Subject: Small off-road robot for school hire sets

Hello,

We hire out class sets of programming robots to schools and need a new one: a small four-wheeled off-road robot that pupils program from a laptop over USB. We expect to take 5,000 a year.

It runs on classroom floors, carpet and dry playgrounds. It should reach at least 0.7 m/s on a flat floor with fresh cells, climb a 20 degree ramp, turn on the spot, and keep at least 10 mm clear underneath. For the lessons it must steer towards a lamp, notice an obstacle ahead, and count the travel of each side in steps of 10 mm or finer.

Each robot has to fit a tray space 130 mm long, 125 mm wide and 60 mm high with its cells in, and weigh no more than 320 g ready to run. It takes four AA cells (IEC R6, 6 V), alkaline or NiMH, which the school supplies and changes without tools. Our existing 9 V adapters, with a 3.5 x 1.35 mm barrel plug, should charge the NiMH ones.

Hire units are not treated gently. Children lean on them, so either side of the top must take a hand pressing down with 50 N. Our workshop must be able to change a tyre or a motor with a screwdriver and no soldering.

The works cost should stay under 20 euros without cells. The maker is a circuit-board assembler with a small moulding shop. Its mould tools open along one straight line only, and every assembly step must suit one person with hand tools.

Please send us a proposal.

Kind regards,
Hire fleet manager

---

**What the lessons and the leaning hand demand**

1. **Load cases.** I allow 185 g for the robot and 92 g for its cells: 277 g, or 2.72 N.
   - Ramp at 20 degrees: 2.72 x sin 20 / 4 x 21 mm = 4.9 mN m per wheel.
   - Leaning hand: 50 N on one side of the top. This sizes the structure.

2. **Four driven wheels, steered by speed difference.** A steered axle cannot turn on the spot, so the two sides run at different speeds and the tyres scrub. With wheelbase 62, track 91 and friction 0.7, a turn takes 0.7 x 2.7 x 31 / (4 x 45.5) x 21 = 6.8 mN m per wheel. A square 91 x 91 layout would need 10. Two motors with belts would each carry twice the torque and add parts. The 62 mm wheelbase leaves 20 mm between the 42 mm tyres, enough for the charging socket and the battery plug side by side.

3. **A 30:1 gearmotor at each wheel.** The 12 x 10 mm motor turns 15,000 rpm free at 6 V. Through 29.86:1 that is 502 rpm, and about 415 rpm when working: π x 0.042 x 6.9 = 0.91 m/s. On NiMH cells, which give about 5 V, the same load leaves 502 x 5 / 6 - 87 = 331 rpm or 0.73 m/s, where a 13,000 rpm winding would leave only 0.63. A 50:1 box gives 300 rpm free, only 0.66 m/s. Rated torque is 7 mN m and stall 28, so the turn just fits the rating and a grippier floor draws on the reserve. The faster winding has 13/15 of the turns in the same wire, so the stall torque stays and the stall current rises from 0.36 to 0.42 A. Two stalled motors take 0.84 A from a 1.2 A bridge. The gearbox's plain bearings carry the wheel.

**One board instead of a chassis**

4. **The circuit board is the frame.** A moulded tub would need its own large tool, plus screws to hold the board that the robot needs anyway. The cost aim rules it out. The board is 1.6 mm FR4, 111 mm long and 68 wide, which leaves 2 mm to each tyre. Motors hang under it, so the 10 mm motor height and 21 mm axle height put its underside 26 mm above the floor.

5. **Gearboxes inside the wheels.** Four tongues, 15 mm wide, carry the gearboxes into hollow hubs. The tyre's middle is then 3.5 mm outside the gearbox face. A disc wheel wholly outside, with 1 mm clearance, would triple that lever to 10.5 mm and make the robot 124 mm wide, 1 mm inside the limit.

6. **Cells on top.** Two by two under the board, the cells and two 1.6 mm walls need 32.2 mm. The motors' tags leave 32, with no room for plugs. A stock open holder therefore stands 11 mm above the board, over capacitors up to 10.5 mm tall. It is as long as the wheelbase and stands centred, with its ends over the axles; an end beyond them would let a leaning hand tip the robot.

**Where 50 N goes**

7. **Four corner rests beside two posts.** The holder is screwed to two steel posts on the centreline. A hand on the rim, 27.4 mm off that line, would rock it with 50 x 27.4 = 1,370 N mm. Push-fit pillars 26 mm off the centreline take about 26 N each instead, and the nearest up to 50 x 27.4 / 26 = 53 N with the hand at an end.

8. **Down to the floor.** With the hand at an end of the holder, over an axle, one wheel gets 50 x 0.80 = 40 N.
   - Shaft: 40 x 3.5 = 140 N mm on a 3 mm round section (2.65 mm³), or 53 MPa. Inside the gearbox it steps down to a 1 mm journal, whose plate 5.6 mm behind the face takes 140 / 5.6 = 25 N. Where the journal leaves its gear, 2.9 mm away, that makes 25 x 2.9 / 0.098 = about 740 MPa, the weak spot of this path. Plain steel would bend there, so the gearmotors are ordered with shafts of hardened alloy steel that yields at 900 MPa or more.
   - Tongue root: 40 x 11.5 = 460 N mm. If the board carried it alone (15 x 1.6² / 6 = 6.4 mm³), that is 72 MPa, low for FR4.

9. **A clamp with a rubber pad.** The same 40 N pries the motor's tail off the board, which takes 140 / 11 = 13 N at the pad to resist. A pad squeezed by 0.35 mm should give about 30 N, to be tested. The ABS clamp seats flat on the board, so motor tolerances go into the rubber. It has two pegs for squareness and two 2.2 mm thread-forming screws driven from above.

**Wheels that come off by hand**

10. **Hub.** White ABS, pressed on the D-shaft until it meets the shoulder at the end of the flat, so it cannot rub the gearbox. Only 2 mm of bore grips, 0.09 mm tight on a 3 mm shaft, and a slit lets it spring. I expect about 30 N on or off, to be tested.

11. **Tyre.** A natural rubber shell, 42 x 19 mm, with twenty cross grooves. Two inner beads close behind the rim, so it needs no glue.

**Seeing and counting**

12. **Teeth on the hub.** Twelve teeth on the hub's inboard edge pass a reflective sensor on each front tongue, 2.3 mm away. That makes 24 edges a turn, or 132 / 24 = 5.5 mm. One sensor a side is enough and saves two.

13. **Nose.** Two photoresistors, splayed 30 degrees outward in black nylon sleeves, compare left and right. Two infrared emitters sit further out, and a 38 kHz receiver sits between the sleeves, which screen it from them.

**Making, at 5,000 robots a year**

- Board: two layers, routed outline, parts soldered on.
- Hub, motor clamp, sensor sleeve: injection moulded in two-plate tools that open along one line. One hub and one clamp serve all four corners.
- Tyre: compression moulded on a mandrel between two plates that part at the crown, then peeled off.
- Bought: gearmotors, cell holder with contacts and leads, posts, rests, pads, screws, connectors and sensors.
- Leads: each motor has two short leads to a keyed plug under the board. The battery leads run down outside the holder's left wall to a plug between the left wheels. No wire crosses a turning joint.

**Assembly**

1. Solder the encoders and charging socket to the board.
2. Push each photoresistor into its sleeve, then solder these and the other leaded parts.
3. Press in the rests and screw on the posts.
4. Stick a pad in an upturned clamp, lay the motor in it, bring the pegs into the board and drive two screws. Repeat for each corner.
5. Plug in the motors.
6. Screw on the holder with patched screws that resist shaking, and plug in its lead.
7. Stretch the tyres over the hubs and push on the wheels.

To change a motor, pull the wheel, unplug the lead and undo two screws. They lie 2 mm outside the holder's edge, so a 3 mm driver passes it, leaned out slightly where an eyelet of the holder stands out by 0.5 mm. Spare motors come with leads and plug.

**Check against the brief**

- Size 130 x 125 x 60: met, 115 x 110 x 54.3 with cells.
- Mass 320 g: met by estimate, 277 g, or about 305 g with NiMH cells of 30 g each; to be weighed with the missing circuit in place.
- Speed 0.7 m/s on fresh cells: met by estimate, 0.91 at 6 V and 0.73 on NiMH cells at about 5 V, both under the ramp's 4.9 mN m, more than a flat floor takes; to be tested. It falls as the cells drain.
- 20 degree ramp: met, 4.9 of 7 mN m, or 5.4 with the heavier NiMH cells.
- Turning on the spot: met, 6.8 mN m at an assumed friction of 0.7, against 28 at stall. Long turns are another matter: 6.8 is barely inside the rating of 7, and NiMH cells raise it to 7.5, just over. The controller must therefore limit their length, by a test for heat, of which the faster winding makes 15% more at the same torque.
- Clearance 10 mm: met, 13 under the clamps.
- Hand load 50 N: to be tested, at the holder's ends first. By the sums above the tongue sees 72 MPa, and the pad has about 30 N against 13. The shaft's 1 mm journal sees about 740 of 900 MPa, without the notch at its square step or the fatigue of repeated leaning. Its life has to be worked out; if it falls short, the step needs a radius or the journal more thickness. The hardened shafts come at some extra cost.
- Travel steps of 10 mm: met by the teeth, 5.5 mm; the counting waits for the controller. The sensors give no direction and read only the front wheels, so scrubbing in turns adds error.
- Lamp, obstacle and USB functions: missed. The model leaves out the controller, the USB socket and the switches. Their circuit and their places on the board have to be worked out, and the functions tested.
- Four AA cells, changed without tools: met. Only spring friction holds the two inner cells, so a drop may throw them out. That stays open: they need a strap that opens by hand.
- 9 V adapter: missed until charging is safe; the plug fits, and charging is to be tested. At 0.125 A at most, a 2,000 mAh set needs over 16 hours. A cell-type switch must stay open for alkaline cells, and there is no charge lamp. If a pupil sets it wrong, alkaline cells may leak or burst, so the charging circuit must itself detect and refuse them. The model doesn't have this guard; how it works has to be worked out and tested.
- Tyre and motor changes without soldering: met, with two screws and a plug for a motor and none for a tyre.
- One-line tools and one-person assembly: met; no moulded piece needs a side slide, and the steps above are all handwork.
- Cost of 20 euros: not costed; this has to be done with the missing circuit included. The board as frame, a stock holder, shared corner parts and only two encoders serve it; the hardened shafts work against it.
- Classroom floors, carpet and dry playgrounds: open. There are no seals and only the clamp covers the gears, so runs in grit and fluff must show whether they need a closed cover.
- Stopping: no emergency stop beyond the power switch, which is still to be drawn.

These hold up the release: the guard for alkaline cells first, then the controller with its USB socket and switches, the journal's life, the strap, the runs in grit and fluff, and the cost.

design.py (build123d, millimetres) builds the pieces and their assembly, and ends with product, the parts list, where each made piece names the folder of its shop programs. Its other words: bodies: what moves as one, the first standing still; joins: how the copies of a body hold; joints: a tree, each at 0 in the pose drawn; flexible: thin and springy; couples: gears, screws, belts and cables; rolls: how it runs on the floor; cables: drawn only; order: each copy with the way it comes from, and how far; show: about six seconds of the product at work; along: threaded on before the wire is fixed; carries: the load of its use; yearly: how many are made in a year; spec: the ratings, loads, sizes and flows of such a product; drives: what moves each axis; tools: tool points with their payload; unit: two parts of one bought reducer or screw; tolerances: datums, sizes and fits that matter, by piece. Part 1 of 2:

FILE: design.py
"""4WD cross-country robot: a circuit board on four gearmotors, under an open holder for four AA cells."""
from math import asin, atan2, cos, degrees, hypot, prod, radians, sin, sqrt, tan

from build123d import *

# ---- Chassis. The nose points to -x, the robot's left side is -y.
WHEELBASE, TRACK = 62, 91
TYRE_D, TYRE_W = 42, 19
AXLE_Z = TYRE_D / 2
# Wheel stations: x of the axle, side, and the turn of the hub's slit from upright as seen from outside
STATIONS = {"front left": (-WHEELBASE / 2, -1, 7), "rear left": (WHEELBASE / 2, -1, -46),
            "front right": (-WHEELBASE / 2, 1, 0), "rear right": (WHEELBASE / 2, 1, 0)}
DRAFT, FINE_DRAFT, SHUT_OFF, LEAD_IN = 1, 0.6, 3.2, 0.3

# ---- N20 gearmotor with a 3 mm D-shaft; z = 0 is the gearbox face
MOTOR_W, MOTOR_H = 12, 10
GEARBOX_L, CAN_L, CAN_WALL, CAP_T, CAP_BOSS_D = 9, 14, 0.5, 1, 5
PLATE_T, MIDDLE_PLATE = 0.8, 5.2
SHAFT_D, SHAFT_FLAT, SHAFT_L, FLAT_FROM = 3, 2.5, 9.3, 1
BUSH_D, BUSH_L = 3.9, 0.6
FACE_HOLE_D, FACE_HOLE_PITCH = 1.6, 9
PILLAR_D, PILLAR_AT = 2.6, (-3.6, 2.95)
PIN_D, PIN_AT, PIN_PLAY = 1, (3, 2), 0.04
STAGES = [(16, 31), (14, 33), (13, 35), (14, 34)]  # teeth of pinion and wheel, from the rotor out: 29.86 to 1
ROTOR_D, MAGNET_BORE, STACK_L = 7.6, 8, 7
TAG_PITCH, TAG_L = 7, 2
MOTOR_Y = 42  # gearbox faces from the middle of the robot
CAN_END = GEARBOX_L + CAN_L

# ---- Hub; z = 0 is the tyre's middle plane and +z points outboard
HUB_D, HUB_BORE, HUB_FACE, HUB_W, WEB_T = 26.4, 21.6, 6, 13.4, 2
RIM_D, RIM_W, DISC_T, LUG_W = 35, 8.2, 0.9, 4
TEETH, TOOTH_ANGLE, DRUM_END = 12, 15, -2  # encoder teeth
BOSS_D, BOSS_TIP_D = 7.5, 5.4
BOSS_END = MOTOR_Y + FLAT_FROM - TRACK / 2  # the boss seats on the shoulder at the end of the shaft's flat
SLIT_W, SLIT_R, EYE_DEPTH = 1, 7.2, 0.1
# Only the boss's thin free end grips the shaft, beside the tyre's middle: the wheel goes on and comes off with about 30 N
SHAFT_PRESS, SHAFT_PLAY, GRIP_L, RELIEF_R, RELIEF_AT = 0.09, 0.06, 2, 0.4, (1.15, -0.65)
GRIP_TOP = BOSS_END + GRIP_L

# ---- Tyre
GROOVES, GROOVE_W, GROOVE_FLARE, GROOVE_DEPTH, GROOVE_WAVE, GROOVE_TURN = 20, 1, 10, 1.5, 0.7, 16
SIDEWALL_D, MOUTH_D, SHOULDER, STRETCH = 36, 28.2, (20.3, 7.4), 0.3
SEAM_W, SEAM_H = 0.4, 0.1
SIDEWALL_T, BEAD_T = 2.2, 1.9  # the tyre is a shell with two inner beads

# ---- Board
BOARD_T, BOARD_W, NOSE_X, NOSE_R, TAIL_X = 1.6, 68, -63, 50, 48
BOARD_Z = AXLE_Z + MOTOR_H / 2
BOARD_TOP = BOARD_Z + BOARD_T
TONGUE_W, TONGUE_Y = 15, 43  # the tongues carry the gearboxes into the hubs
LEAD_D, LEAD_HOLE, LEAD_OUT = 0.5, 0.8, 1

# ---- Motor clamp
CLAMP_WALL, CLAMP_PLAY, LIP_T, NOTCH_R, RIB_T, RIB_H = 1.3, 0.1, 1.2, 3.5, 1.2, 2.6
EAR_PITCH, EAR_BACK, EAR_D, EAR_H, EAR_WEB = 20.4, 11, 5, 5.5, 2  # a 3 mm driver reaches the screws past the holder
CLAMP_SCREW_D, CLAMP_SCREW_L, CLAMP_PILOT, CLAMP_HOLE = 2.2, 6.5, 1.75, 2.6
PEG_D, PEG_H, PEG_BACK, PEG_PLAY, PEG_FLAT, FLANGE_W = 1.5, 1.3, 15, 0.15, 1.1, 3.6
CLAMP_L = PEG_BACK + FLANGE_W / 2
# A rubber pad on the screws' line presses the motor to the board with about 30 N; the clamp itself seats flat and unbent
PAD_D, PAD_TIP_D, PAD_T, PAD_SQUEEZE, PAD_ROOM, PAD_ROOF = 6, 5, 1.5, 0.35, 6.6, 1.8
PAD_SEAT = MOTOR_H + PAD_T - PAD_SQUEEZE

# ---- Bought holder for four IEC R6 (AA) cells, 14.5 x 50.5, with its contacts and leads; z = 0 is its underside
HOLDER_X, HOLDER_L, HOLDER_W, HOLDER_H, CORNER_R, EDGE_R = 0, 62, 58, 14.5, 5.3, 0.5  # its ends stand over the axles
FLOOR_T, SIDE_T, END_H = 1.2, 1.6, 7.2
CELL_PITCH, CELL_R, CONTACT_Z = 15.2, 7.2, 8  # the thickest cell springs the thin walls by about 0.1
BAYS = [(k - 1.5) * CELL_PITCH for k in range(4)]
DIVIDERS = [(k - 1) * CELL_PITCH for k in range(3)]
DIVIDER_T, DIVIDER_LOW, DIVIDER_TOP, DIVIDER_RUN = 0.95, 5, 13.8, 11
LIP_ANGLE, LIP_FROM, LIP_TO = 38, 7.5, 25.2
SEAT_D, SEAT_DEPTH = 7.7, 0.2
RAMP_W, RAMP_FROM, RAMP_TO = 5, 11.6, 14
SLOT_W, SLOT_FROM, SLOT_TO, SLOT_DEPTH = 2.1, 3.3, 10.3, 1.1
NOTCH_W, NOTCH_H = 11.3, 2.9
POST_PITCH, POST_H, POST_AF, FOOT_D, FOOT_H = 54, 10, 4.5, 7, 1
POST_THREAD, POST_HOLE, SUNK_D, SUNK_RIM, SUNK_L = 2.5, 2.8, 4.7, 0.4, 6
REST_PITCH, REST_D, REST_HOLE, REST_PEG_L, REST_PRESS = 52, 4, 2.5, 1.5, 0.1
HOLDER_Z = BOARD_TOP + POST_H + FOOT_H
WALL_Y = HOLDER_W / 2 - SIDE_T

# ---- Contacts; z = 0 is the inner face of the holder's wall
# The springs stand free, 9.7 high, and their turns nest with 0.1 to spare; a cell of 49.2 to 50.5 presses each to between 4.5 and 3.2, with 9 to 13 N
WIRE_D, SPRING_BASE_R, SPRING_TIP_R, HALF_TURNS = 0.7, 4.8, 1.6, 8
COIL_HEIGHTS = (9, 9, 8.4, 7.6, 6.6, 5.4, 3.9, 2.1, 0, 0)  # at each half turn from the tip
BIG_EYE_R, SMALL_EYE_R = 2.5, 1.8
STRIP_W, STRIP_EYE_D, STRIP_Z, STRIP_PLAY = 1.4, 6, 1.2, 0.1  # the link from the first cell to the fourth, inside the wall
EYELET_WALL, EYELET_HEAD_T, EYELET_PLAY, CURL_R = 0.4, 0.4, 0.1, 0.8
TAG_T, TAG_D, TAG_W, TAG_REACH, TAG_HOLE = 0.3, 5.5, 2.4, 6.2, 1
WASHER_T = 0.5
# Barrel, head, height of the head over the wall, petals, width of a petal
CONTACT_EYELET = (4.2, 7, WIRE_D, 8, 1.2)
TERMINAL_EYELET = (2.5, 5.5, WIRE_D, 4, 1.4)
EYE_OFFSET = SPRING_BASE_R - SMALL_EYE_R
MINUS_X, STRIP_X = BAYS[1] - EYE_OFFSET, BAYS[0] + EYE_OFFSET
# The terminals' seats lie deeper by what a tag or the strip adds, so that one eyelet serves all four places
PLUS_SINK, MINUS_SINK = TAG_T + WASHER_T - WIRE_D, TAG_T
LINK_SLANT = degrees(asin((SPRING_BASE_R + BIG_EYE_R) / CELL_PITCH))

# ---- Leaded parts; each faces +x from the middle of its leads
LAMP_D, LAMP_L, LAMP_FLANGE_D, LAMP_BACK, LAMP_PITCH, LAMP_Z = 5, 8.6, 5.8, 1.8, 2.54, 3  # 5 mm (T-1 3/4) lamp package
SENSOR_D, SENSOR_FLATS, SENSOR_T, SENSOR_PITCH = 5.1, 4.3, 2.1, 3.4
SLEEVE_W, SLEEVE_BACK, SLEEVE_L, SLEEVE_MOUTH, SLEEVE_HOOD, CHEEK_L, SPLAY = 6.8, 2.8, 8, 4, 1.5, 3.2, 30
SLEEVE_PLAY, SLEEVE_PRESS, CRUSH_R = 0.1, 0.1, 0.5
SENSOR_FACE = SLEEVE_BACK + SLEEVE_L - SLEEVE_HOOD
PH_PITCH, PH_W, PH_T, PH_H, PH_WALL, PH_FLOOR = 2, 6, 4.6, 6, 0.55, 1.2  # JST PH, two poles
PH_BACK, PH_FOOT, PLUG_RIM = 1, 0.4, 0.9
# Surface-mount socket for a 3.5 x 1.35 barrel plug, with the tabs and pegs of Wuerth 694103107102
SOCKET_W, SOCKET_H, SOCKET_L, SOCKET_BORE, SOCKET_PIN, SOCKET_AXIS = 8, 5.3, 9.3, 3.9, 1.35, (1.4, 2.5)
SOCKET_TABS, SOCKET_TAB_W, SOCKET_SPAN, SOCKET_PEGS, SOCKET_HOLE = (1.15, -3.35), 1.5, 10.2, [(3.15, 0), (-1.85, 0)], 1
ENCODER_L, ENCODER_W, ENCODER_H, LENS_PITCH = 4, 3, 2, 1.8  # GP2S700HCP, whose lenses are made for a target 3 away
CAPACITOR_D, CAPACITOR_H = 5, 10.5  # a 5 x 9 can at its greatest seated height
LAMP_LEADS = [(0, LAMP_PITCH / 2), (0, -LAMP_PITCH / 2)]
RECEIVER_LEADS = [(0, (k - 1) * LAMP_PITCH) for k in range(3)]
PH_LEADS = [(0, -PH_PITCH / 2), (0, PH_PITCH / 2)]
SENSOR_LEADS = [(0, SENSOR_PITCH / 2), (0, -SENSOR_PITCH / 2)]
# Places on the board: x, y, turn
LIGHT_SENSORS = [(-46, side * 5.1, 180 - side * SPLAY) for side in (-1, 1)]
EMITTERS = [(-46.3, side * 19, 180) for side in (-1, 1)]
RECEIVER = (-54, 0, 180)
BATTERY_HEADER = (-5.3, -BOARD_W / 2 + PLUG_RIM + PH_H + PH_BACK, -90)
CHARGE_SOCKET = (3.7, -BOARD_W / 2 + SOCKET_L / 2, -90)
CAPACITORS = [(-15.3, -15, 90), (-1.5, 13.4, -90), (-17.2, 15.2, -90), (11.5, 15, -90), (17.2, 17, -90)]
ENCODER_Y = TRACK / 2 + (HUB_FACE - HUB_W - RIM_W / 2) / 2  # under the middle of what stands inboard of the rim of the hub's teeth
ENCODERS = [(-WHEELBASE / 2, side * ENCODER_Y, 90) for side in (-1, 1)]
MOTOR_HEADERS = [(x, side * 7, side * 90) for x, side, _ in STATIONS.values()]  # under the board
LEADED = [(EMITTERS, LAMP_LEADS), (LIGHT_SENSORS, SENSOR_LEADS), ([RECEIVER], RECEIVER_LEADS),
          ([BATTERY_HEADER, *CAPACITORS, *MOTOR_HEADERS], PH_LEADS)]
CLAMP_HOLES, PEG_HOLES = ([(x + way * EAR_PITCH / 2, side * (MOTOR_Y - back)) for x, side, _ in STATIONS.values() for way in (-1, 1)]
                          for back in (EAR_BACK, PEG_BACK))
POSTS = [(HOLDER_X + way * POST_PITCH / 2, 0) for way in (-1, 1)]
RESTS = [(HOLDER_X + way * REST_PITCH / 2, side * REST_PITCH / 2) for way in (-1, 1) for side in (-1, 1)]
BARE_HOLES = [(CLAMP_HOLES, CLAMP_HOLE), (PEG_HOLES, PEG_D + PEG_PLAY), (POSTS, POST_HOLE), (RESTS, REST_HOLE)]

UP = (Align.CENTER, Align.CENTER, Align.MIN)
DOWN = (Align.CENTER, Align.CENTER, Align.MAX)


def lean(height, angle=DRAFT):
    return height * tan(radians(angle))


def polar(r, angle):
    return r * cos(radians(angle)), r * sin(radians(angle))


def both_ways(point):
    return [point, (-point[0], -point[1])]


def on_board(x, y, turn=0):
    return Location((x, y, BOARD_TOP), (0, 0, turn))


def d_section(d, across_flat):
    """The shaft's section, with its flat toward -y."""
    with BuildSketch() as s:
        Circle(d / 2)
        with Locations((0, d / 2 - across_flat)):
            Rectangle(d, d, align=(Align.CENTER, Align.MAX), mode=Mode.SUBTRACT)
    return s.sketch


# ---------------------------------------------------------------- wheel

def make_hub():
    tooth_end = HUB_FACE - HUB_W
    with BuildPart() as hub:
        # Drum, web, boss and the rim's disc; the mould parts at the disc's inner face
        with BuildSketch(Plane.XZ) as section:
            Polygon((0, BOSS_END), (BOSS_TIP_D / 2, BOSS_END), (BOSS_D / 2, HUB_FACE - WEB_T), (HUB_BORE / 2 - lean(6), HUB_FACE - WEB_T),
                    (HUB_BORE / 2, DRUM_END), (HUB_D / 2, DRUM_END), (HUB_D / 2 + lean(6), -DISC_T / 2), (RIM_D / 2, -DISC_T / 2),
                    (RIM_D / 2, DISC_T / 2), (HUB_D / 2 + lean(6), DISC_T / 2), (HUB_D / 2, HUB_FACE),
                    (BOSS_D / 2, HUB_FACE), (BOSS_D / 2, HUB_FACE - EYE_DEPTH), (0, HUB_FACE - EYE_DEPTH), align=None)
            fillet(section.vertices().group_by(Axis.Y)[-3], 1)
            fillet(section.vertices().group_by(Axis.Y)[-1].sort_by(Axis.X)[-1], 0.7)
        revolve(axis=Axis.Z)
        # Twelve lugs on each side of the disc carry the tyre; the outer ones stand between the inner ones
        with PolarLocations(0, TEETH):
            add(rim_lug())
        with PolarLocations(0, TEETH, start_angle=180 / TEETH):
            add(rim_lug(), rotation=(180, 0, 0))
        # Encoder teeth, half of their pitch wide
        with BuildSketch(Plane.XY.offset(DRUM_END)):
            with PolarLocations(0, TEETH):
                Polygon(*[polar(r, a) for r, a in ((HUB_BORE / 2 + 0.15, -TOOTH_ANGLE / 2), (HUB_D / 2, -TOOTH_ANGLE / 2),
                                                   (HUB_D / 2, TOOTH_ANGLE / 2), (HUB_BORE / 2 + 0.15, TOOTH_ANGLE / 2))], align=None)
        extrude(amount=tooth_end - DRUM_END, taper=DRAFT)
        # D-bore for the 3 mm N20 shaft: a press fit in the boss's end, with its two corners rounded out, and a close guide from there on
        with BuildSketch(Plane.XY.offset(GRIP_TOP)):
            add(d_section(SHAFT_D - SHAFT_PRESS, SHAFT_FLAT - SHAFT_PRESS))
            with Locations((0, RELIEF_AT[1])), GridLocations(2 * RELIEF_AT[0], 0, 2, 1):
                Circle(RELIEF_R)
        extrude(amount=-GRIP_L, mode=Mode.SUBTRACT)
        with BuildSketch(Plane.XY.offset(GRIP_TOP)):
            add(d_section(SHAFT_D + SHAFT_PLAY, SHAFT_FLAT + SHAFT_PLAY))
        extrude(amount=HUB_FACE - GRIP_TOP, mode=Mode.SUBTRACT)
        add(bore_lead_in(), mode=Mode.SUBTRACT)
        # A slit lets the boss spring; it has draft both ways from where the mould's pins meet
        for end in (BOSS_END, HUB_FACE):
            with BuildSketch(Plane.XY.offset(GRIP_TOP)):
                Rectangle(SLIT_W, SLIT_R, align=(Align.CENTER, Align.MIN))
            extrude(amount=end - GRIP_TOP, taper=-FINE_DRAFT, mode=Mode.SUBTRACT)
    return hub.part


def bore_lead_in():
    """A cone round the bore's mouth that spares the flat, whose square edge is the seat for the shaft's shoulder."""
    r = (SHAFT_D - SHAFT_PRESS) / 2
    with BuildPart() as cone:
        with Locations((0, 0, BOSS_END)):
            Cone(r + LEAD_IN, r - 0.1, LEAD_IN + 0.1, align=UP)
        with Locations((0, r - SHAFT_FLAT + SHAFT_PRESS, BOSS_END)):
            Box(BOSS_D, BOSS_D, BOSS_D, align=(Align.CENTER, Align.MAX, Align.CENTER), mode=Mode.SUBTRACT)
    return cone.part


def rim_lug():
    """One lug of the rim, under the disc, bevelled so that the tyre slips over it."""
    root, tip = HUB_D / 2 - 0.6, RIM_D / 2 - 0.1
    with BuildPart() as lug:
        with BuildSketch() as plan:
            Polygon((root, -LUG_W / 2), (tip, -LUG_W / 2), (tip, LUG_W / 2), (root, LUG_W / 2), align=None)
            fillet(plan.vertices().group_by(Axis.X)[-1], 1.7)
        extrude(amount=-RIM_W / 2, taper=DRAFT)
        with BuildSketch(Plane.XZ):
            Polygon((tip - 2.5, -RIM_W / 2), (tip, -RIM_W / 2), (tip, 1.1 - RIM_W / 2), align=None)
        extrude(amount=LUG_W, both=True, mode=Mode.SUBTRACT)
    return lug.part


def tyre_room():
    """The half section of the tyre's inside: its beads close on the drum, and its groove is stretched over the rim."""
    wall, bead = TYRE_W / 2 - SIDEWALL_T, RIM_W / 2 + BEAD_T
    half = [(0, TYRE_W / 2), (MOUTH_D / 2, TYRE_W / 2), (MOUTH_D / 2 - 0.3, wall), (RIM_D / 2 - 0.6, wall), (RIM_D / 2 - 0.6, bead),
            (HUB_D / 2 + 0.1, bead), (HUB_D / 2, RIM_W / 2), (RIM_D / 2 - 2.5, RIM_W / 2), (RIM_D / 2 - STRETCH, RIM_W / 2 - 1)]
    with BuildSketch(Plane.XZ) as room:
        Polygon(*[(r, -z) for r, z in half], *half[::-1], align=None)
    return room.sketch


def tread():
    """The band of twenty lugs, with a wavy groove between each two and the mould's seam round the crown."""
    side, crown, (shoulder_r, shoulder_z) = TYRE_W / 2, TYRE_D / 2 - SEAM_H, SHOULDER
    with BuildPart() as band:
        with BuildSketch(Plane.XZ):
            with BuildLine():
                ThreePointArc((shoulder_r, -shoulder_z), (crown, 0), (shoulder_r, shoulder_z))
                for way in (-1, 1):
                    RadiusArc((shoulder_r, way * shoulder_z), (SIDEWALL_D / 2, way * side), -way * 2.6)
                    Line((SIDEWALL_D / 2, way * side), (RIM_D / 2, way * shoulder_z))
                Line((RIM_D / 2, -shoulder_z), (RIM_D / 2, shoulder_z))
            make_face()
            with Locations((TYRE_D / 2, 0)):
                Rectangle(1, SEAM_W, align=(Align.MAX, Align.CENTER))
        revolve(axis=Axis.Z)
        with BuildSketch(Plane.YZ.offset(RIM_D / 2 - 0.5)) as wave:
            reach = side + 0.5
            with BuildLine():
                for edge in (-GROOVE_W / 2, GROOVE_W / 2):
                    for way in (-1, 1):
                        ThreePointArc((edge, 0), (edge + way * GROOVE_WAVE, way * reach / 2), (edge, way * reach))
                for way in (-1, 1):
                    Line((-GROOVE_W / 2, way * reach), (GROOVE_W / 2, way * reach))
            make_face()
        groove = extrude(wave.sketch, amount=5, dir=(1, 0, 0), taper=-GROOVE_FLARE, mode=Mode.PRIVATE)
        with PolarLocations(0, GROOVES, start_angle=GROOVE_TURN):
            add(groove, mode=Mode.SUBTRACT)
    return band.part


def make_tyre():
    side = TYRE_W / 2
    with BuildPart() as tyre:
        with BuildSketch(Plane.XZ):
            with BuildLine():
                ThreePointArc((SIDEWALL_D / 2, -side), (TYRE_D / 2 - GROOVE_DEPTH, 0), (SIDEWALL_D / 2, side))
                Polyline((SIDEWALL_D / 2, side), (0, side), (0, -side), (SIDEWALL_D / 2, -side))
            make_face()
        revolve(axis=Axis.Z)
        add(tread())
        revolve(tyre_room(), axis=Axis.Z, mode=Mode.SUBTRACT)
    return tyre.part


# ---------------------------------------------------------------- gearmotor, one bought unit

def spur(stage, which, z):
    """The teeth of a stage's pinion (0) or wheel (1) at height z, with one tooth on +x."""
    teeth = STAGES[stage][which]
    module = 2 * hypot(*PIN_AT) / sum(STAGES[stage])
    r, pitch = module * teeth / 2, 360 / teeth
    root, tip = r - 1.25 * module, r + module
    flanks = [(root, -0.3), (r, -0.22), (tip, -0.08), (tip, 0.08), (r, 0.22), (root, 0.3)]
    with BuildSketch(Plane.XY.offset(z)) as s:
        Polygon(*[polar(radius, (k + share) * pitch) for k in range(teeth) for radius, share in flanks], align=None)
    return s.sketch


def can_section(inset, z):
    with BuildSketch(Plane.XY.offset(z)) as s:
        Circle(MOTOR_W / 2 - inset)
        Rectangle(2 * MOTOR_W, MOTOR_H - 2 * inset, mode=Mode.INTERSECT)
    return s.sketch


def make_gearbox_frame():
    with BuildPart() as frame:
        with BuildSketch(*[Plane.XY.offset(-z) for z in (0, MIDDLE_PLATE, GEARBOX_L - PLATE_T)]):
            RectangleRounded(MOTOR_W, MOTOR_H, 0.6)
        extrude(amount=-PLATE_T)
        Cylinder(BUSH_D / 2, BUSH_L, align=UP)
        with Locations(*both_ways(PILLAR_AT)):
            Cylinder(PILLAR_D / 2, GEARBOX_L, align=DOWN)
        # The first gear's pinion passes through the middle plate
        with Locations((*PIN_AT, -MIDDLE_PLATE)):
            Cylinder(1.4, PLATE_T, align=DOWN, mode=Mode.SUBTRACT)
        with Locations(*both_ways(PIN_AT)):
            Cylinder(PIN_D / 2, GEARBOX_L, align=DOWN)
        # Bearings of the output shaft, the pinion's way in, and the face's two M1.6 holes
        Cylinder((SHAFT_D + PIN_PLAY) / 2, 2 * PLATE_T, mode=Mode.SUBTRACT)
        Cylinder((PIN_D + PIN_PLAY) / 2, GEARBOX_L, align=DOWN, mode=Mode.SUBTRACT)
        with Locations((0, 0, -GEARBOX_L)):
            Cylinder(BUSH_D / 2, PLATE_T, align=UP, mode=Mode.SUBTRACT)
        with GridLocations(FACE_HOLE_PITCH, 0, 2, 1):
            Cylinder(FACE_HOLE_D / 2, PLATE_T, align=DOWN, mode=Mode.SUBTRACT)
    return frame.part


def make_motor_can():
    with BuildPart() as can:
        extrude(can_section(0, -GEARBOX_L), amount=-CAN_L)
        extrude(can_section(CAN_WALL, -GEARBOX_L - CAN_WALL), amount=-CAN_L, mode=Mode.SUBTRACT)
        # Two magnets line the round sides
        with BuildSketch(Plane.XY.offset(-GEARBOX_L - 2)):
            Circle(MOTOR_W / 2 - CAN_WALL / 2)
            Circle(MAGNET_BORE / 2, mode=Mode.SUBTRACT)
            Rectangle(2 * MOTOR_W, 6.6, mode=Mode.INTERSECT)
        extrude(amount=-STACK_L - 1)
        # The front bush pilots in the gearbox
        with Locations((0, 0, -GEARBOX_L)):
            Cylinder(BUSH_D / 2, 0.6, align=UP)
            Cylinder((PIN_D + PIN_PLAY) / 2, 2, mode=Mode.SUBTRACT)
    return can.part


def make_motor_cap():
    with BuildPart() as cap:
        extrude(can_section(0, -CAN_END), amount=-CAP_T)
        extrude(can_section(CAN_WALL, -CAN_END), amount=0.6)
        with Locations((0, 0, -CAN_END - CAP_T)):
            Cylinder(CAP_BOSS_D / 2, 1.5, align=DOWN)
            Cylinder((PIN_D + PIN_PLAY) / 2, 6, mode=Mode.SUBTRACT)
            with GridLocations(TAG_PITCH, 0, 2, 1):
                Box(0.3, 1.5, 6, mode=Mode.SUBTRACT)
    return cap.part


def make_motor_brush():
    """A solder tag whose inner end reaches the commutator as a leaf."""
    with BuildPart() as brush:
        with BuildSketch(Plane.YZ.offset(TAG_PITCH / 2)):
            with Locations((0, -CAN_END - CAP_T - TAG_L)):
                RectangleRounded(1.5, 5.2, 0.4, align=(Align.CENTER, Align.MIN))
            with Locations((0, -CAN_END - CAP_T - TAG_L + 0.75)):
                Circle(0.35, mode=Mode.SUBTRACT)
        extrude(amount=0.15, both=True)
        with BuildSketch(Plane.XY.offset(1 - CAN_END)):
            Polygon((TAG_PITCH / 2, 0.6), (1.4, 1.15), (-1, 1.15), (-1, 1), (1.4, 1), (TAG_PITCH / 2, 0.45), align=None)
        extrude(amount=0.8)
    return brush.part


def make_motor_rotor():
    stack_top = -GEARBOX_L - 2.5
    with BuildPart() as rotor:
        with Locations((0, 0, -6.5)):
            Cylinder(PIN_D / 2, 18.8, align=DOWN)
        extrude(spur(0, 0, -6.6), amount=-1.7)
        # Three poles, their windings, and the commutator
        with BuildSketch(Plane.XY.offset(stack_top)):
            Circle(ROTOR_D / 2)
            Circle(ROTOR_D / 2 - 0.6, mode=Mode.SUBTRACT)
            with PolarLocations(ROTOR_D / 2, 3, start_angle=60):
                Rectangle(2, 1.2, mode=Mode.SUBTRACT)
            with PolarLocations(0, 3):
                Rectangle(ROTOR_D / 2 - 0.3, 1.1, align=(Align.MIN, Align.CENTER))
        extrude(amount=-STACK_L)
        with BuildSketch(Plane.XY.offset(stack_top + 1)):
            with PolarLocations(1.9, 3):
                RectangleRounded(1.8, 2.8, 0.6)
        extrude(amount=-STACK_L - 2)
        with Locations((0, 0, 0.7 - CAN_END)):
            Cylinder(1, 2.4, align=UP)
    return rotor.part


def compound_gear(stage, wheel, pinion):
    """A stage's wheel with the next stage's pinion; wheel and pinion are the depths that each spans below the gearbox face."""
    with BuildPart() as gear:
        extrude(spur(stage, 1, -wheel[0]), amount=wheel[0] - wheel[1])
        extrude(spur(stage + 1, 0, -pinion[0]), amount=pinion[0] - pinion[1])
        Cylinder((PIN_D + PIN_PLAY) / 2, GEARBOX_L, align=DOWN, mode=Mode.SUBTRACT)
    return gear.part


def make_first_gear():
    return compound_gear(0, (7.2, 8.1), (4.1, 7.2))


def make_second_gear():
    return compound_gear(1, (4.2, 5.15), (2.75, 4.2))


def make_third_gear():
    return compound_gear(2, (2.9, 3.9), (0.85, 2.9))


def make_output_shaft():
    with BuildPart() as shaft:
        with Locations((0, 0, FLAT_FROM)):
            Cylinder(SHAFT_D / 2, FLAT_FROM + PLATE_T + 0.1, align=DOWN)
        extrude(d_section(SHAFT_D, SHAFT_FLAT), amount=SHAFT_L)
        chamfer(shaft.edges().group_by(Axis.Z)[-1], 0.2)
        extrude(spur(3, 1, -PLATE_T - 0.05), amount=-1.85)
        Cylinder(PIN_D / 2, MIDDLE_PLATE + PLATE_T, align=DOWN)
    return shaft.part


def gear_turns(output):
    """The turns of the rotor and of the three gears at which their teeth mesh, for a turn of the output shaft."""
    toward_pin, turns = degrees(atan2(PIN_AT[1], PIN_AT[0])), [output]
    for (pinion, wheel), toward in zip(STAGES[::-1], (180, 0, 0, 180)):
        line = toward_pin + toward
        turns.insert(0, line + 180 + (180 - wheel * (turns[0] - line)) / pinion)
    return turns[:4]


def make_motor_clamp():
    """z = 0 is the face that lies on the board, y = 0 is the gearbox face."""
    inside, play = MOTOR_W + CLAMP_PLAY, CLAMP_PLAY / 2
    roof, top = MOTOR_H + CLAMP_PLAY, PAD_SEAT + PAD_ROOF
    width, house_front = inside + 2 * CLAMP_WALL + 2 * lean(top, FINE_DRAFT), PAD_ROOM / 2 + CLAMP_WALL - EAR_BACK
    with BuildPart() as clamp:
        with BuildSketch():
            with Locations((0, LIP_T + 0.2)):
                RectangleRounded(width, CLAMP_L + 2 * LIP_T, 0.6, align=(Align.CENTER, Align.MAX))
        extrude(amount=top, taper=FINE_DRAFT)
        # Two ears, each a boss on a web, and a flange behind them
        with BuildSketch():
            with Locations((0, -EAR_BACK)):
                Rectangle(EAR_PITCH, EAR_WEB)
                with GridLocations(EAR_PITCH, 0, 2, 1):
                    Circle(EAR_D / 2)
        extrude(amount=EAR_H, taper=DRAFT)
        with BuildSketch():
            with Locations((0, -EAR_BACK)):
                Rectangle(EAR_PITCH + FLANGE_W, PEG_BACK - EAR_BACK, align=(Align.CENTER, Align.MAX))
            with Locations((0, -PEG_BACK)):
                SlotCenterToCenter(EAR_PITCH, FLANGE_W)
        extrude(amount=CLAMP_WALL, taper=DRAFT)
        # The cover is lower over the gears, where it runs into the hub; its open rear end slopes, for the mould shuts there
        with BuildSketch(Plane.YZ):
            Polygon((house_front, top), (house_front + 1, MOTOR_H + CLAMP_WALL), (2 * LIP_T, MOTOR_H + CLAMP_WALL), (2 * LIP_T, top), align=None)
            Polygon((-CLAMP_L, 0), (lean(top, SHUT_OFF) - CLAMP_L, top), (-2 * CLAMP_L, top), (-2 * CLAMP_L, 0), align=None)
        extrude(amount=width, both=True, mode=Mode.SUBTRACT)
        fillet([e for e in clamp.edges() if e.bounding_box().min.Z > MOTOR_H and not (abs(e.center().X) < 1 and -CLAMP_L / 2 < e.center().Y < 0)], 0.45)
        # The motor's tunnel with its lead-in, and the pad's room
        with BuildSketch(Plane.XY.offset(roof)):
            with Locations((0, play)):
                Rectangle(inside, 2 * CLAMP_L, align=(Align.CENTER, Align.MAX))
        extrude(amount=-roof, taper=-FINE_DRAFT, mode=Mode.SUBTRACT)
        with BuildSketch():
            with Locations((0, play + lean(roof, FINE_DRAFT) + LEAD_IN)):
                Rectangle(inside + 2 * (lean(roof, FINE_DRAFT) + LEAD_IN), 2 * CLAMP_L, align=(Align.CENTER, Align.MAX))
        extrude(amount=2 * LEAD_IN, taper=45, mode=Mode.SUBTRACT)
        with BuildSketch(Plane.XY.offset(roof)):
            with Locations((0, -EAR_BACK)):
                RectangleRounded(inside - 1, PAD_ROOM, 1)
        extrude(amount=PAD_SEAT - roof, taper=DRAFT, mode=Mode.SUBTRACT)
        # The lip in front of the gearbox is notched well clear of the hub's boss
        with BuildSketch(Plane.XZ):
            with BuildLine():
                Polyline((-NOTCH_R, MOTOR_H / 2), (-NOTCH_R - 0.5, 0), (NOTCH_R + 0.5, 0), (NOTCH_R, MOTOR_H / 2))
                ThreePointArc((NOTCH_R, MOTOR_H / 2), (0, MOTOR_H / 2 + NOTCH_R), (-NOTCH_R, MOTOR_H / 2))
            make_face()
        extrude(amount=2 * LIP_T, both=True, mode=Mode.SUBTRACT)
        # Two saddles cradle the can; the first stands behind the gearbox's corners and takes the push on the wheel
        with BuildSketch(*[Plane.XZ.offset(back) for back in (GEARBOX_L + play, EAR_BACK + PAD_ROOM / 2 + 0.2)]):
            with Locations((0, PAD_SEAT + 0.1)):
                Rectangle(inside + CLAMP_WALL, RIB_H + PAD_SEAT + 0.1 - roof, align=(Align.CENTER, Align.MAX))
                Trapezoid(PAD_ROOM + 0.2, PAD_T, 90 - SHUT_OFF, align=(Align.CENTER, Align.MAX), mode=Mode.SUBTRACT)
            with Locations((0, MOTOR_H / 2)):
                Circle(inside / 2, mode=Mode.SUBTRACT)
        extrude(amount=RIB_T)
        # Pilot holes for 2.2 mm thread-forming screws
        with Locations((0, -EAR_BACK, 0)), GridLocations(EAR_PITCH, 0, 2, 1):
            Cylinder(CLAMP_PILOT / 2, EAR_H, align=UP, mode=Mode.SUBTRACT)
            Cone(CLAMP_PILOT / 2 + LEAD_IN, CLAMP_PILOT / 2, LEAD_IN, align=UP, mode=Mode.SUBTRACT)
        # Two pegs square the axle to the board; one is narrowed along their line, so that their pitch may stray
        with BuildSketch():
            with Locations((-EAR_PITCH / 2, -PEG_BACK)):
                Circle(PEG_D / 2)
            with Locations((EAR_PITCH / 2, -PEG_BACK)):
                SlotOverall(PEG_D, PEG_FLAT, rotation=90)
        extrude(amount=-PEG_H)
        chamfer(clamp.edges().group_by(Axis.Z)[0], LEAD_IN)
    return clamp.part


# ---------------------------------------------------------------- board

def board_outline():
    side = BOARD_W / 2
    cheek_x = NOSE_X + NOSE_R - sqrt(NOSE_R ** 2 - side ** 2)
    with BuildSketch() as outline:
        with BuildLine():
            ThreePointArc((cheek_x, side), (NOSE_X, 0), (cheek_x, -side))
            Polyline((cheek_x, -side), (TAIL_X, -side), (TAIL_X, side), (cheek_x, side))
        make_face()
        fillet(outline.vertices(), 3)
        with GridLocations(WHEELBASE, 0, 2, 1):
            Rectangle(TONGUE_W, 2 * TONGUE_Y)
        fillet([v for v in outline.vertices() if abs(abs(abs(v.X) - WHEELBASE / 2) - TONGUE_W / 2) < 0.01], 1)
    return outline.sketch


def make_chassis_board():
    with BuildPart() as board:
        extrude(board_outline(), amount=BOARD_T)
        with BuildSketch():
            for places, hole_d in BARE_HOLES:
                with Locations(*places):
                    Circle(hole_d / 2)
            with Locations(Location(CHARGE_SOCKET[:2], CHARGE_SOCKET[2])), Locations(*SOCKET_PEGS):
                Circle(SOCKET_HOLE / 2)
            for places, leads in LEADED:
                with Locations(*[Location((x, y), turn) for x, y, turn in places]), Locations(*leads):
                    Circle(LEAD_HOLE / 2)
        extrude(amount=BOARD_T, mode=Mode.SUBTRACT)
    return board.part


def straight_leads(points, height):
    """Leads from that height over the board to where they are clipped under it."""
    with BuildPart() as leads:
        with Locations(*[(x, y, height) for x, y in points]):
            Cylinder(LEAD_D / 2, height + BOARD_T + LEAD_OUT, align=DOWN)
    return leads.part


def bent_leads(points, height, reach):
    """Leads that rise from the board and bend forward at that height."""
    with BuildPart() as leads:
        for x, y in points:
            with BuildLine():
                FilletPolyline((x, y, -BOARD_T - LEAD_OUT), (x, y, height), (reach, y, height), radius=0.7)
            with BuildSketch(Plane((x, y, -BOARD_T - LEAD_OUT))):
                Circle(LEAD_D / 2)
            sweep()
    return leads.part


def make_infrared_emitter():
    with BuildPart() as lamp:
        with Locations(Plane((LAMP_BACK, 0, LAMP_Z), z_dir=(1, 0, 0))):
            Cylinder(LAMP_D / 2, LAMP_L - LAMP_D / 2, align=UP)
            Cylinder(LAMP_FLANGE_D / 2, 1, align=UP)
            with Locations((0, 0, LAMP_L - LAMP_D / 2)):
                Sphere(LAMP_D / 2)
        add(bent_leads(LAMP_LEADS, LAMP_Z, LAMP_BACK + 1))
    return lamp.part


def in_sleeve(x):
    """A plane square to the sleeve's bore, that far ahead of the sensor's leads."""
    return Plane((x, 0, SLEEVE_W / 2), x_dir=(0, 1, 0), z_dir=(1, 0, 0))


def sensor_section(play=0):
    with BuildSketch() as s:
        Circle((SENSOR_D + play) / 2)
        Rectangle(2 * SENSOR_D, SENSOR_FLATS + play, mode=Mode.INTERSECT)
    return s.sketch


def make_light_sensor():
    with BuildPart() as sensor:
        with BuildSketch(in_sleeve(SENSOR_FACE)):
            add(sensor_section())
        extrude(amount=-SENSOR_T)
        add(bent_leads(SENSOR_LEADS, SLEEVE_W / 2, SENSOR_FACE - 1))
    return sensor.part


def make_sensor_sleeve():
    """It lies on the board and hoods a photoresistor, which so sees its own side only; it also screens the receiver from an emitter."""
    axis, stop, cheek_t = in_sleeve(SLEEVE_BACK), SENSOR_FACE - SLEEVE_BACK, 0.8
    with BuildPart() as sleeve:
        with BuildSketch(axis):
            RectangleRounded(SLEEVE_W, SLEEVE_W, 0.6)
        extrude(amount=SLEEVE_L, taper=FINE_DRAFT)
        # Two sloping cheeks guard the leads
        with BuildSketch(axis):
            with GridLocations(SLEEVE_W - cheek_t, 0, 2, 1):
                Rectangle(cheek_t, SLEEVE_W - 1.2)
        extrude(amount=-CHEEK_L, taper=FINE_DRAFT)
        with BuildSketch(Plane.XZ):
            Polygon((SLEEVE_BACK, SLEEVE_W), (SLEEVE_BACK - CHEEK_L, SLEEVE_W), (SLEEVE_BACK - CHEEK_L, 2), align=None)
        extrude(amount=SLEEVE_W, both=True, mode=Mode.SUBTRACT)
        # The bore's flats clock the sensor, four crush ribs grip it, and its face stops on the ledge behind the mouth
        with BuildSketch(axis):
            add(sensor_section(SLEEVE_PLAY))
            with Locations(*both_ways(((SENSOR_D - SLEEVE_PRESS) / 2 + CRUSH_R, 0)), *both_ways((0, (SENSOR_FLATS - SLEEVE_PRESS) / 2 + CRUSH_R))):
                Circle(CRUSH_R, mode=Mode.SUBTRACT)
        extrude(amount=stop, mode=Mode.SUBTRACT)
        with Locations(axis):
            Cylinder(SLEEVE_MOUTH / 2, SLEEVE_L, align=UP, mode=Mode.SUBTRACT)
            Cone(SENSOR_D / 2 + SLEEVE_PLAY, SENSOR_FLATS / 2 - SLEEVE_PRESS, 1, align=UP, mode=Mode.SUBTRACT)
    return sleeve.part


def make_infrared_receiver():
    with BuildPart() as receiver:
        with Locations((0.3, 0, 0.6)):
            Box(3.8, 6.4, 7.4, align=UP)
        fillet(receiver.edges().filter_by(Axis.Y), 0.5)
        with Locations((1.7, 0, 4.8)):
            Sphere(2.1, rotation=(0, 90, 0))
        # The shield's two straps cross over the lens
        with BuildSketch(*[Plane((1.7, 0, 4.8), x_dir=(1, 0, 0), z_dir=(0, 1, way)) for way in (-1, 1)]):
            Circle(2.3)
            Rectangle(5, 5, align=(Align.MAX, Align.CENTER), mode=Mode.SUBTRACT)
        extrude(amount=0.3, both=True)
        add(straight_leads(RECEIVER_LEADS, 1))
    return receiver.part


def make_charge_socket():
    with BuildPart() as socket:
        Box(SOCKET_L, SOCKET_W, SOCKET_H, align=UP)
        chamfer(socket.edges().group_by(Axis.Z)[-1], 0.25)
        with Locations((-1, SOCKET_W / 2 - 0.9, SOCKET_H)):
            Box(2, 1, 0.5, align=UP)
        with Locations(Plane((SOCKET_L / 2, *SOCKET_AXIS), z_dir=(1, 0, 0))):
            Cylinder(SOCKET_BORE / 2, SOCKET_L - 1.5, align=DOWN, mode=Mode.SUBTRACT)
            Cylinder(SOCKET_PIN / 2, SOCKET_L - 0.5, align=DOWN, mode=Mode.SUBTRACT)
        # Four flat tabs lie on their lands, and two pegs take the plug's push
        with Locations(*[(x, 0) for x in SOCKET_TABS]):
            Box(SOCKET_TAB_W, SOCKET_SPAN, 0.25, align=UP)
        with Locations(*SOCKET_PEGS):
            Cylinder(SOCKET_HOLE / 2 - 0.05, 0.8, align=DOWN)
    return socket.part


def make_socket_pin():
    with BuildPart() as pin:
        with Locations(Plane((SOCKET_L / 2 - 1, *SOCKET_AXIS), z_dir=(1, 0, 0))):
            Cylinder(SOCKET_PIN / 2, SOCKET_L - 1.5, align=DOWN)
        fillet(pin.edges().sort_by(Axis.X)[-1], 0.5)
    return pin.part


def make_wheel_encoder():
    """A leadless reflective sensor, emitter beside detector, each under a lens, that looks up at the hub's teeth from 2.3 away."""
    with BuildPart() as sensor:
        Box(ENCODER_L, ENCODER_W, ENCODER_H, align=UP)
        with Locations((0, 0, ENCODER_H)), GridLocations(LENS_PITCH, 0, 2, 1):
            Box(1.4, 2.2, 0.5, align=DOWN, mode=Mode.SUBTRACT)
            with Locations((0, 0, -0.65)):
                Sphere(0.6)
    return sensor.part


def make_capacitor():
    with BuildPart() as capacitor:
        Cylinder(CAPACITOR_D / 2, CAPACITOR_H, align=UP)
        fillet(capacitor.edges().filter_by(GeomType.CIRCLE), 0.4)
        with BuildSketch(Plane.XZ):
            with Locations((CAPACITOR_D / 2 + 0.3, 1.6)):
                Circle(0.6)
        revolve(axis=Axis.Z, mode=Mode.SUBTRACT)
        add(straight_leads(PH_LEADS, 0.5))
    return capacitor.part


def shroud():
    """The body of a JST PH header with its two posts; the mouth looks up and the keyway toward -x."""
    with BuildPart() as body:
        Box(PH_T, PH_W, PH_H, align=UP)
        with Locations((0, 0, PH_FLOOR)):
            Box(PH_T - 2 * PH_WALL, PH_W - 2 * PH_WALL, PH_H, align=UP, mode=Mode.SUBTRACT)
            with Locations((-PH_T / 2, 0, 1.5)):
                Box(2 * PH_WALL, 1.9, PH_H, align=UP, mode=Mode.SUBTRACT)
            with Locations(*PH_LEADS):
                Cylinder(LEAD_D / 2, 3.4, align=UP)
    return body.part


def make_motor_header():
    with BuildPart() as header:
        add(shroud())
        add(straight_leads(PH_LEADS, 0.5))
    return header.part


SIDE_ENTRY = Location((PH_BACK, 0, PH_FOOT + PH_T / 2), (0, 90, 0))


def make_battery_header():
    with BuildPart() as header:
        with Locations(SIDE_ENTRY):
            add(shroud())
        with Locations(((PH_BACK + PH_H) / 2, 0, 0)):
            with GridLocations(0, PH_W - PH_WALL, 1, 2):
                Box(PH_H + PH_BACK, PH_WALL, PH_FOOT + PH_WALL, align=UP)
        add(bent_leads(PH_LEADS, PH_FOOT + PH_T / 2, PH_BACK + 0.5))
    return header.part


def make_plug():
    """A JST PH housing where it sits in its shroud: a friction fit, keyed by one rib."""
    grip = 0.04
    with BuildPart() as plug:
        with Locations((0, 0, PH_FLOOR)):
            Box(PH_T - 2 * PH_WALL + grip, PH_W - 2 * PH_WALL + grip, PH_H - PH_FLOOR, align=UP)
            chamfer(plug.edges().group_by(Axis.Z)[0], 0.3)
            with Locations(*PH_LEADS):
                Cylinder(LEAD_D / 2, 3.5, align=UP, mode=Mode.SUBTRACT)
        with Locations((PH_WALL - PH_T / 2, 0, PH_H)):
            Box(2 * PH_WALL, 1.6, 3, align=DOWN)
        with Locations((0, 0, PH_H)):
            Box(PH_T - 0.2, PH_W - 0.2, PLUG_RIM, align=UP)
        with Locations(*[(x, y, PH_H + PLUG_RIM) for x, y in PH_LEADS]):
            Box(1.9, 1.5, 1.5, align=DOWN, mode=Mode.SUBTRACT)
    return plug.part


# ---------------------------------------------------------------- cell holder

def in_wall(x, side, depth=0):
    """A contact's place on the left (-1) or right (1) wall: z points into the bay, x toward the nose on the left and the tail on the right."""
    return Plane((x, side * (WALL_Y - depth), CONTACT_Z), x_dir=(side, 0, 0), z_dir=(0, -side, 0)).location


def lip_windows():
    """The rooms under the four lips, open through the floor"""
    axis_z = FLOOR_T + CELL_R
    tip_x, tip_z = (a + b for a, b in zip((BAYS[3], axis_z), polar(CELL_R, LIP_ANGLE)))
    wall_x, spread = BAYS[3] + CELL_R, lean(tip_z, SHUT_OFF)
    with BuildPart() as rooms:
        with BuildSketch(Plane.XZ):
            with BuildLine():
                Polyline((tip_x, tip_z), (tip_x - spread, 0), (wall_x + lean(axis_z, FINE_DRAFT), 0), (wall_x, axis_z))
                RadiusArc((wall_x, axis_z), (tip_x, tip_z), -CELL_R)
            make_face()
        extrude(amount=-HOLDER_W / 2)
        with BuildSketch(Plane.YZ):
            Polygon((LIP_FROM - spread, 0), (LIP_TO + spread, 0), (LIP_TO, tip_z), (LIP_FROM, tip_z), align=None)
        extrude(amount=HOLDER_L / 2, mode=Mode.INTERSECT)
        mirror(about=Plane.XZ)
        mirror(about=Plane.YZ)
    return rooms.part


def lips():
    """The end walls curl over the outer cells, on both sides of a finger notch."""
    axis_z = FLOOR_T + CELL_R
    outer_x = HOLDER_L / 2 - lean(END_H, FINE_DRAFT)
    inner_tip, outer_tip = ((BAYS[3] + x, axis_z + z) for x, z in (polar(r, LIP_ANGLE) for r in (CELL_R, CELL_R + 0.85)))
    with BuildPart() as curl:
        with BuildSketch(Plane.XZ):
            with BuildLine():
                Polyline((BAYS[3] + CELL_R, axis_z), (BAYS[3] + CELL_R, END_H), (outer_x, END_H), (outer_x - lean(axis_z - END_H, 2), axis_z))
                RadiusArc((outer_x - lean(axis_z - END_H, 2), axis_z), outer_tip, -CELL_R - 0.85)
                Line(outer_tip, inner_tip)
                RadiusArc(inner_tip, (BAYS[3] + CELL_R, axis_z), CELL_R)
            make_face()
        extrude(amount=-HOLDER_W / 2)
        with BuildSketch(Plane.YZ) as front:
            Polygon((LIP_FROM, END_H), (LIP_TO, END_H), (LIP_TO - 0.5, HOLDER_H - 1), (LIP_FROM + 1, HOLDER_H - 1), align=None)
            fillet(front.vertices().group_by(Axis.Y)[-1], 2)
        extrude(amount=HOLDER_L / 2, mode=Mode.INTERSECT)
        mirror(about=Plane.XZ)
        mirror(about=Plane.YZ)
    return curl.part


def divider():
    """A thin wall between two cells: high at its ends, low where a finger takes the cell."""
    reach = WALL_Y + 0.5
    with BuildPart() as wall:
        with BuildSketch(Plane.XY.offset(FLOOR_T)):
            Rectangle(DIVIDER_T, 2 * reach)
        extrude(amount=DIVIDER_TOP - FLOOR_T, taper=FINE_DRAFT)
        with BuildSketch(Plane.YZ.offset(0)):
            Polygon((1.5 - WALL_Y, DIVIDER_TOP), (DIVIDER_RUN - WALL_Y, DIVIDER_LOW), (WALL_Y - DIVIDER_RUN, DIVIDER_LOW), (WALL_Y - 1.5, DIVIDER_TOP), align=None)
        extrude(amount=DIVIDER_T, both=True, mode=Mode.SUBTRACT)
    return wall.part


def wall_openings(side):
    """The openings of the left (-1) or right (1) wall: eyelet holes in their seats, a link's slot, the leads' notch, the strip's bed."""
    outside = Plane((0, side * HOLDER_W / 2, 0), x_dir=(1, 0, 0), z_dir=(0, -1, 0))
    inward = (0, -side, 0)
    if side < 0:
        eyelets = [(BAYS[0], TERMINAL_EYELET[0], PLUS_SINK), (MINUS_X, TERMINAL_EYELET[0], MINUS_SINK), (BAYS[2], CONTACT_EYELET[0], 0)]
    else:
        eyelets = [(STRIP_X, TERMINAL_EYELET[0], MINUS_SINK), (BAYS[1], CONTACT_EYELET[0], 0), (BAYS[3], TERMINAL_EYELET[0], PLUS_SINK)]
    with BuildPart() as openings:
        for x, barrel, sink in eyelets:
            with Locations(in_wall(x, side, -SIDE_T)):
                Cylinder(SEAT_D / 2, SEAT_DEPTH + sink, align=UP)
                Cylinder((barrel + EYELET_PLAY) / 2, SIDE_T + 0.1, align=UP)
        with BuildSketch(outside):
            with Locations((DIVIDERS[2 if side < 0 else 1], SLOT_FROM)):
                Rectangle(SLOT_W, SLOT_TO - SLOT_FROM, align=(Align.CENTER, Align.MIN))
        extrude(amount=SIDE_T + SLOT_DEPTH, dir=inward)
        if side < 0:
            with BuildSketch(outside):
                with Locations((DIVIDERS[0], 0)):
                    Rectangle(NOTCH_W, NOTCH_H, align=(Align.CENTER, Align.MIN))
            extrude(amount=SIDE_T + 0.2, dir=inward)
        else:
            extrude(in_wall(0, side) * strip_outline(STRIP_PLAY), amount=TAG_T + STRIP_PLAY, dir=inward)
    return openings.part


def make_cell_holder():
    end_x = BAYS[3] + CELL_R
    with BuildPart() as holder:
        with BuildSketch(Plane.XZ) as flank:
            Trapezoid(HOLDER_L, HOLDER_H, 90 - FINE_DRAFT, align=(Align.CENTER, Align.MIN))
            fillet(flank.vertices().group_by(Axis.Y)[-1], CORNER_R)
        extrude(amount=HOLDER_W / 2, both=True)
        fillet([e for e in holder.edges() if abs(abs(e.center().Y) - HOLDER_W / 2) < 0.01 and e.center().Z > 1], EDGE_R)
        # The tray, and the end walls cut down between the side walls
        with BuildSketch(Plane.XY.offset(FLOOR_T)):
            Rectangle(2 * (end_x - lean(END_H - FLOOR_T, FINE_DRAFT)), 2 * (WALL_Y - lean(CONTACT_Z - FLOOR_T, FINE_DRAFT)))
        extrude(amount=END_H - FLOOR_T, taper=-FINE_DRAFT, mode=Mode.SUBTRACT)
        with BuildSketch(Plane.XY.offset(END_H)):
            Rectangle(2 * HOLDER_L, 2 * (WALL_Y - lean(CONTACT_Z - END_H, FINE_DRAFT)))
        extrude(amount=HOLDER_H, taper=-FINE_DRAFT, mode=Mode.SUBTRACT)
        add(lips())
        add(lip_windows(), mode=Mode.SUBTRACT)
        with Locations(*[(x, 0) for x in DIVIDERS]):
            add(divider())
        # A ramp over each plus contact leads the cell's pip down onto it
        for k, x in enumerate(BAYS):
            side = 1 if k % 2 else -1
            with BuildSketch(Plane.YZ.offset(x)):
                Polygon((side * (WALL_Y - WIRE_D - EYELET_HEAD_T), RAMP_FROM), (side * (WALL_Y + 0.2), RAMP_FROM), (side * (WALL_Y + 0.2), RAMP_TO), align=None)
            extrude(amount=RAMP_W / 2, both=True)
        for side in (-1, 1):
            add(wall_openings(side), mode=Mode.SUBTRACT)
        # Two feet, sunk for ISO 7046 M2.5 screws whose heads lie under the cells
        with GridLocations(POST_PITCH, 0, 2, 1):
            Cylinder(FOOT_D / 2, FOOT_H, align=DOWN)
            with Locations((0, 0, FLOOR_T)):
                Cylinder(SUNK_D / 2 + 0.1, SUNK_RIM - 0.1, align=DOWN, mode=Mode.SUBTRACT)
            with Locations((0, 0, FLOOR_T - SUNK_RIM + 0.1)):
                CounterSinkHole(POST_HOLE / 2, SUNK_D / 2 + 0.1, depth=FLOOR_T + FOOT_H, counter_sink_angle=90)
        # Polarity marks in the floor
        with BuildSketch(Plane.XY.offset(FLOOR_T)):
            for k, x in enumerate(BAYS):
                plus = 12 if k % 2 else -12
                with Locations((x, plus), (x, -plus)):
                    Rectangle(4, 1)
                with Locations((x, plus)):
                    Rectangle(1, 4)
        extrude(amount=-0.2, mode=Mode.SUBTRACT)
    return holder.part


def coil_moves():
    """The conical coil from its tip down to the wall, as half turns: where it starts, and the moves."""
    points = []
    for k, z in enumerate(COIL_HEIGHTS):
        r = SPRING_TIP_R + (SPRING_BASE_R - SPRING_TIP_R) * min(k / HALF_TURNS, 1)
        points.append(Vector(0, -r if k % 2 == 0 else r, z + WIRE_D / 2))
    chords = [b - a for a, b in zip(points, points[1:])]
    slopes = [degrees(asin(-c.Z / c.length)) for c in chords]
    moves = [("BEND", 180, chords[0].length / 2)]
    for k in range(1, len(chords)):
        moves += [("TURN", slopes[k - 1] + slopes[k]), ("BEND", 180, chords[k].length / 2)]
    return points[0], moves


SPRING_START, COIL = coil_moves()
SPRING_HEADING, SPRING_TOWARD = Vector(-1, 0, 0), Vector(0, 1, 0)
# What follows the coil: a tail to the next contact, and an eye round its eyelet
LINK_TAIL = [("FEED", CELL_PITCH * cos(radians(LINK_SLANT))), ("TURN", 180), ("BEND", 180, BIG_EYE_R), ("BEND", 110, BIG_EYE_R)]
TERMINAL_TAIL = [("BEND", 180, SMALL_EYE_R), ("BEND", 90, SMALL_EYE_R)]

def contact_spring(tail):
    at, heading, toward = SPRING_START, SPRING_HEADING, SPRING_TOWARD
    with BuildPart() as spring:
        with BuildLine():
            for word, amount, *radius in COIL + tail:
                if word == "TURN":
                    toward = toward.rotate(Axis((0, 0, 0), heading), amount)
                elif word == "FEED":
                    at = Line(at, at + heading * amount) @ 1
                else:
                    centre, spin = at + toward * radius[0], Axis((0, 0, 0), heading.cross(toward))
                    middle, end = (centre - toward.rotate(spin, a) * radius[0] for a in (amount / 2, amount))
                    ThreePointArc(at, middle, end)
                    at, heading, toward = end, heading.rotate(spin, amount), toward.rotate(spin, amount)
        with BuildSketch(Plane(SPRING_START, z_dir=SPRING_HEADING)):
            Circle(WIRE_D / 2)
        sweep()
    return spring.part


def make_link_spring():
    return contact_spring(LINK_TAIL)


def make_terminal_spring():
    return contact_spring(TERMINAL_TAIL)


def eyelet_shank(barrel, head, grip, end):
    """Head and barrel of an eyelet, down to z = end."""
    with BuildPart() as shank:
        with Locations((0, 0, grip)):
            Cylinder(head / 2, EYELET_HEAD_T, align=UP)
            fillet(shank.edges().sort_by(Axis.Z)[-1], 0.3)
            Cylinder(barrel / 2, grip - end, align=DOWN)
        Cylinder(barrel / 2 - EYELET_WALL, 4 * SIDE_T + 4 * CURL_R, mode=Mode.SUBTRACT)
    return shank.part


def split_eyelet(barrel, head, grip, petals, petal_w):
    """An eyelet as set: its end is split into petals, which curl back on the outside of the wall."""
    seat = SEAT_DEPTH - SIDE_T
    with BuildPart() as eyelet:
        with BuildSketch(Plane.XZ):
            with Locations((barrel / 2 - EYELET_WALL + CURL_R, seat)):
                Circle(CURL_R)
                Circle(CURL_R - EYELET_WALL, mode=Mode.SUBTRACT)
                Rectangle(2 * CURL_R, CURL_R, align=(Align.CENTER, Align.MIN), mode=Mode.SUBTRACT)
        revolve(axis=Axis.Z)
        with BuildSketch():
            with PolarLocations(0, petals):
                Rectangle(head, petal_w, align=(Align.MIN, Align.CENTER))
        extrude(amount=seat - 2 * CURL_R, mode=Mode.INTERSECT)
        add(eyelet_shank(barrel, head, grip, seat))
    return eyelet.part


def make_contact_eyelet():
    return split_eyelet(*CONTACT_EYELET)


def make_terminal_eyelet():
    return split_eyelet(*TERMINAL_EYELET)


def tag_outline():
    with BuildSketch() as outline:
        Circle(TAG_D / 2)
        SlotCenterPoint((TAG_REACH / 2, 0), (TAG_REACH, 0), TAG_W)
        fillet([v for v in outline.vertices() if 0 < v.X < TAG_D / 2], 0.6)
    return outline.sketch


def make_solder_tag():
    with BuildPart() as tag:
        extrude(tag_outline(), amount=TAG_T)
        Hole((TERMINAL_EYELET[0] + EYELET_PLAY) / 2)
        with Locations((TAG_REACH, 0)):
            Hole(TAG_HOLE / 2)
    return tag.part


def strip_outline(play=0):
    """Two eyes, joined by a bar that runs in a slot of the floor, under the other contacts."""
    width, drop = STRIP_W + 2 * play, STRIP_Z - CONTACT_Z
    with BuildSketch() as outline:
        with BuildLine():
            FilletPolyline((STRIP_X, 0), (STRIP_X, drop), (BAYS[3], drop), (BAYS[3], 0), radius=1.6)
        trace(line_width=width)
        with Locations((STRIP_X, 0), (BAYS[3], 0)):
            Circle(STRIP_EYE_D / 2 + play)
    return outline.sketch


def make_link_strip():
    with BuildPart() as strip:
        extrude(strip_outline(), amount=TAG_T, dir=(0, 0, 1))
        with Locations((STRIP_X, 0), (BAYS[3], 0)):
            Hole((TERMINAL_EYELET[0] + EYELET_PLAY) / 2)
    return strip.part


# ---------------------------------------------------------------- standard parts

def cross_recess(top, span, depth):
    with BuildPart() as recess:
        with Locations((0, 0, top)):
            Cone(span / 5, span / 2, depth, align=DOWN)
        with BuildSketch(Plane.XY.offset(top)):
            Rectangle(span, span / 4.5)
            Rectangle(span / 4.5, span)
        extrude(amount=-depth, mode=Mode.INTERSECT)
    return recess.part


def pan_screw(d, length, head_d, head_h):
    with BuildPart() as screw:
        Cylinder(head_d / 2, head_h, align=UP)
        fillet(screw.edges().sort_by(Axis.Z)[-1], head_h / 2)
        Cylinder(d / 2, length, align=DOWN)
        chamfer(screw.edges().sort_by(Axis.Z)[0], d / 10)
        add(cross_recess(head_h, head_d * 0.55, head_h * 0.7), mode=Mode.SUBTRACT)
    return screw.part


def make_clamp_screw():
    return pan_screw(CLAMP_SCREW_D, CLAMP_SCREW_L, 4.2, 1.8)


def make_post_screw():
    return pan_screw(POST_THREAD, 6, 5, 2.1)


def make_holder_screw():
    """ISO 7046; z = 0 is the top of the head."""
    with BuildPart() as screw:
        Cylinder(SUNK_D / 2, SUNK_RIM, align=DOWN)
        with Locations((0, 0, -SUNK_RIM)):
            Cone(POST_THREAD / 2, SUNK_D / 2, (SUNK_D - POST_THREAD) / 2, align=DOWN)
        Cylinder(POST_THREAD / 2, SUNK_L, align=DOWN)
        chamfer(screw.edges().sort_by(Axis.Z)[0], POST_THREAD / 10)
        add(cross_recess(0, 2.9, 1.5), mode=Mode.SUBTRACT)
    return screw.part


def make_holder_post():
    with BuildPart() as post:
        with BuildSketch():
            RegularPolygon(POST_AF / 2, 6, major_radius=False, rotation=30)
            Circle(POST_THREAD / 2, mode=Mode.SUBTRACT)
        extrude(amount=POST_H)
    return post.part


def make_holder_rest():
    """A pillar under each corner of the holder, which takes the hand's push when cells go in"""
    with BuildPart() as rest:
        Cylinder(REST_D / 2, POST_H + FOOT_H, align=UP)
        Cylinder((REST_HOLE + REST_PRESS) / 2, REST_PEG_L, align=DOWN)
        chamfer([rest.edges().sort_by(Axis.Z)[k] for k in (0, -1)], LEAD_IN)
    return rest.part


def make_motor_pad():
    """A self-adhesive rubber bumper; z = 0 is its sticky face."""
    with BuildPart() as pad:
        Cone(PAD_TIP_D / 2, PAD_D / 2, PAD_T, align=DOWN)
    return pad.part


def make_plus_washer():
    with BuildPart() as washer:
        Cylinder(3, WASHER_T, align=UP)
        Hole(1.35)
    return washer.part


# ---------------------------------------------------------------- places

def on_axle(x, side, y):
    """z points outboard along the axle, y up."""
    return Location((x, side * y, AXLE_Z), (0, 0, 0 if side < 0 else 180)) * Rot(90, 0, 0)


MOTORS = [on_axle(x, side, MOTOR_Y) for x, side, _ in STATIONS.values()]
WHEELS = [on_axle(x, side, TRACK / 2) * Rot(0, 0, turn) for x, side, turn in STATIONS.values()]
OUTPUT_TURNS = [turn for _, _, turn in STATIONS.values()]
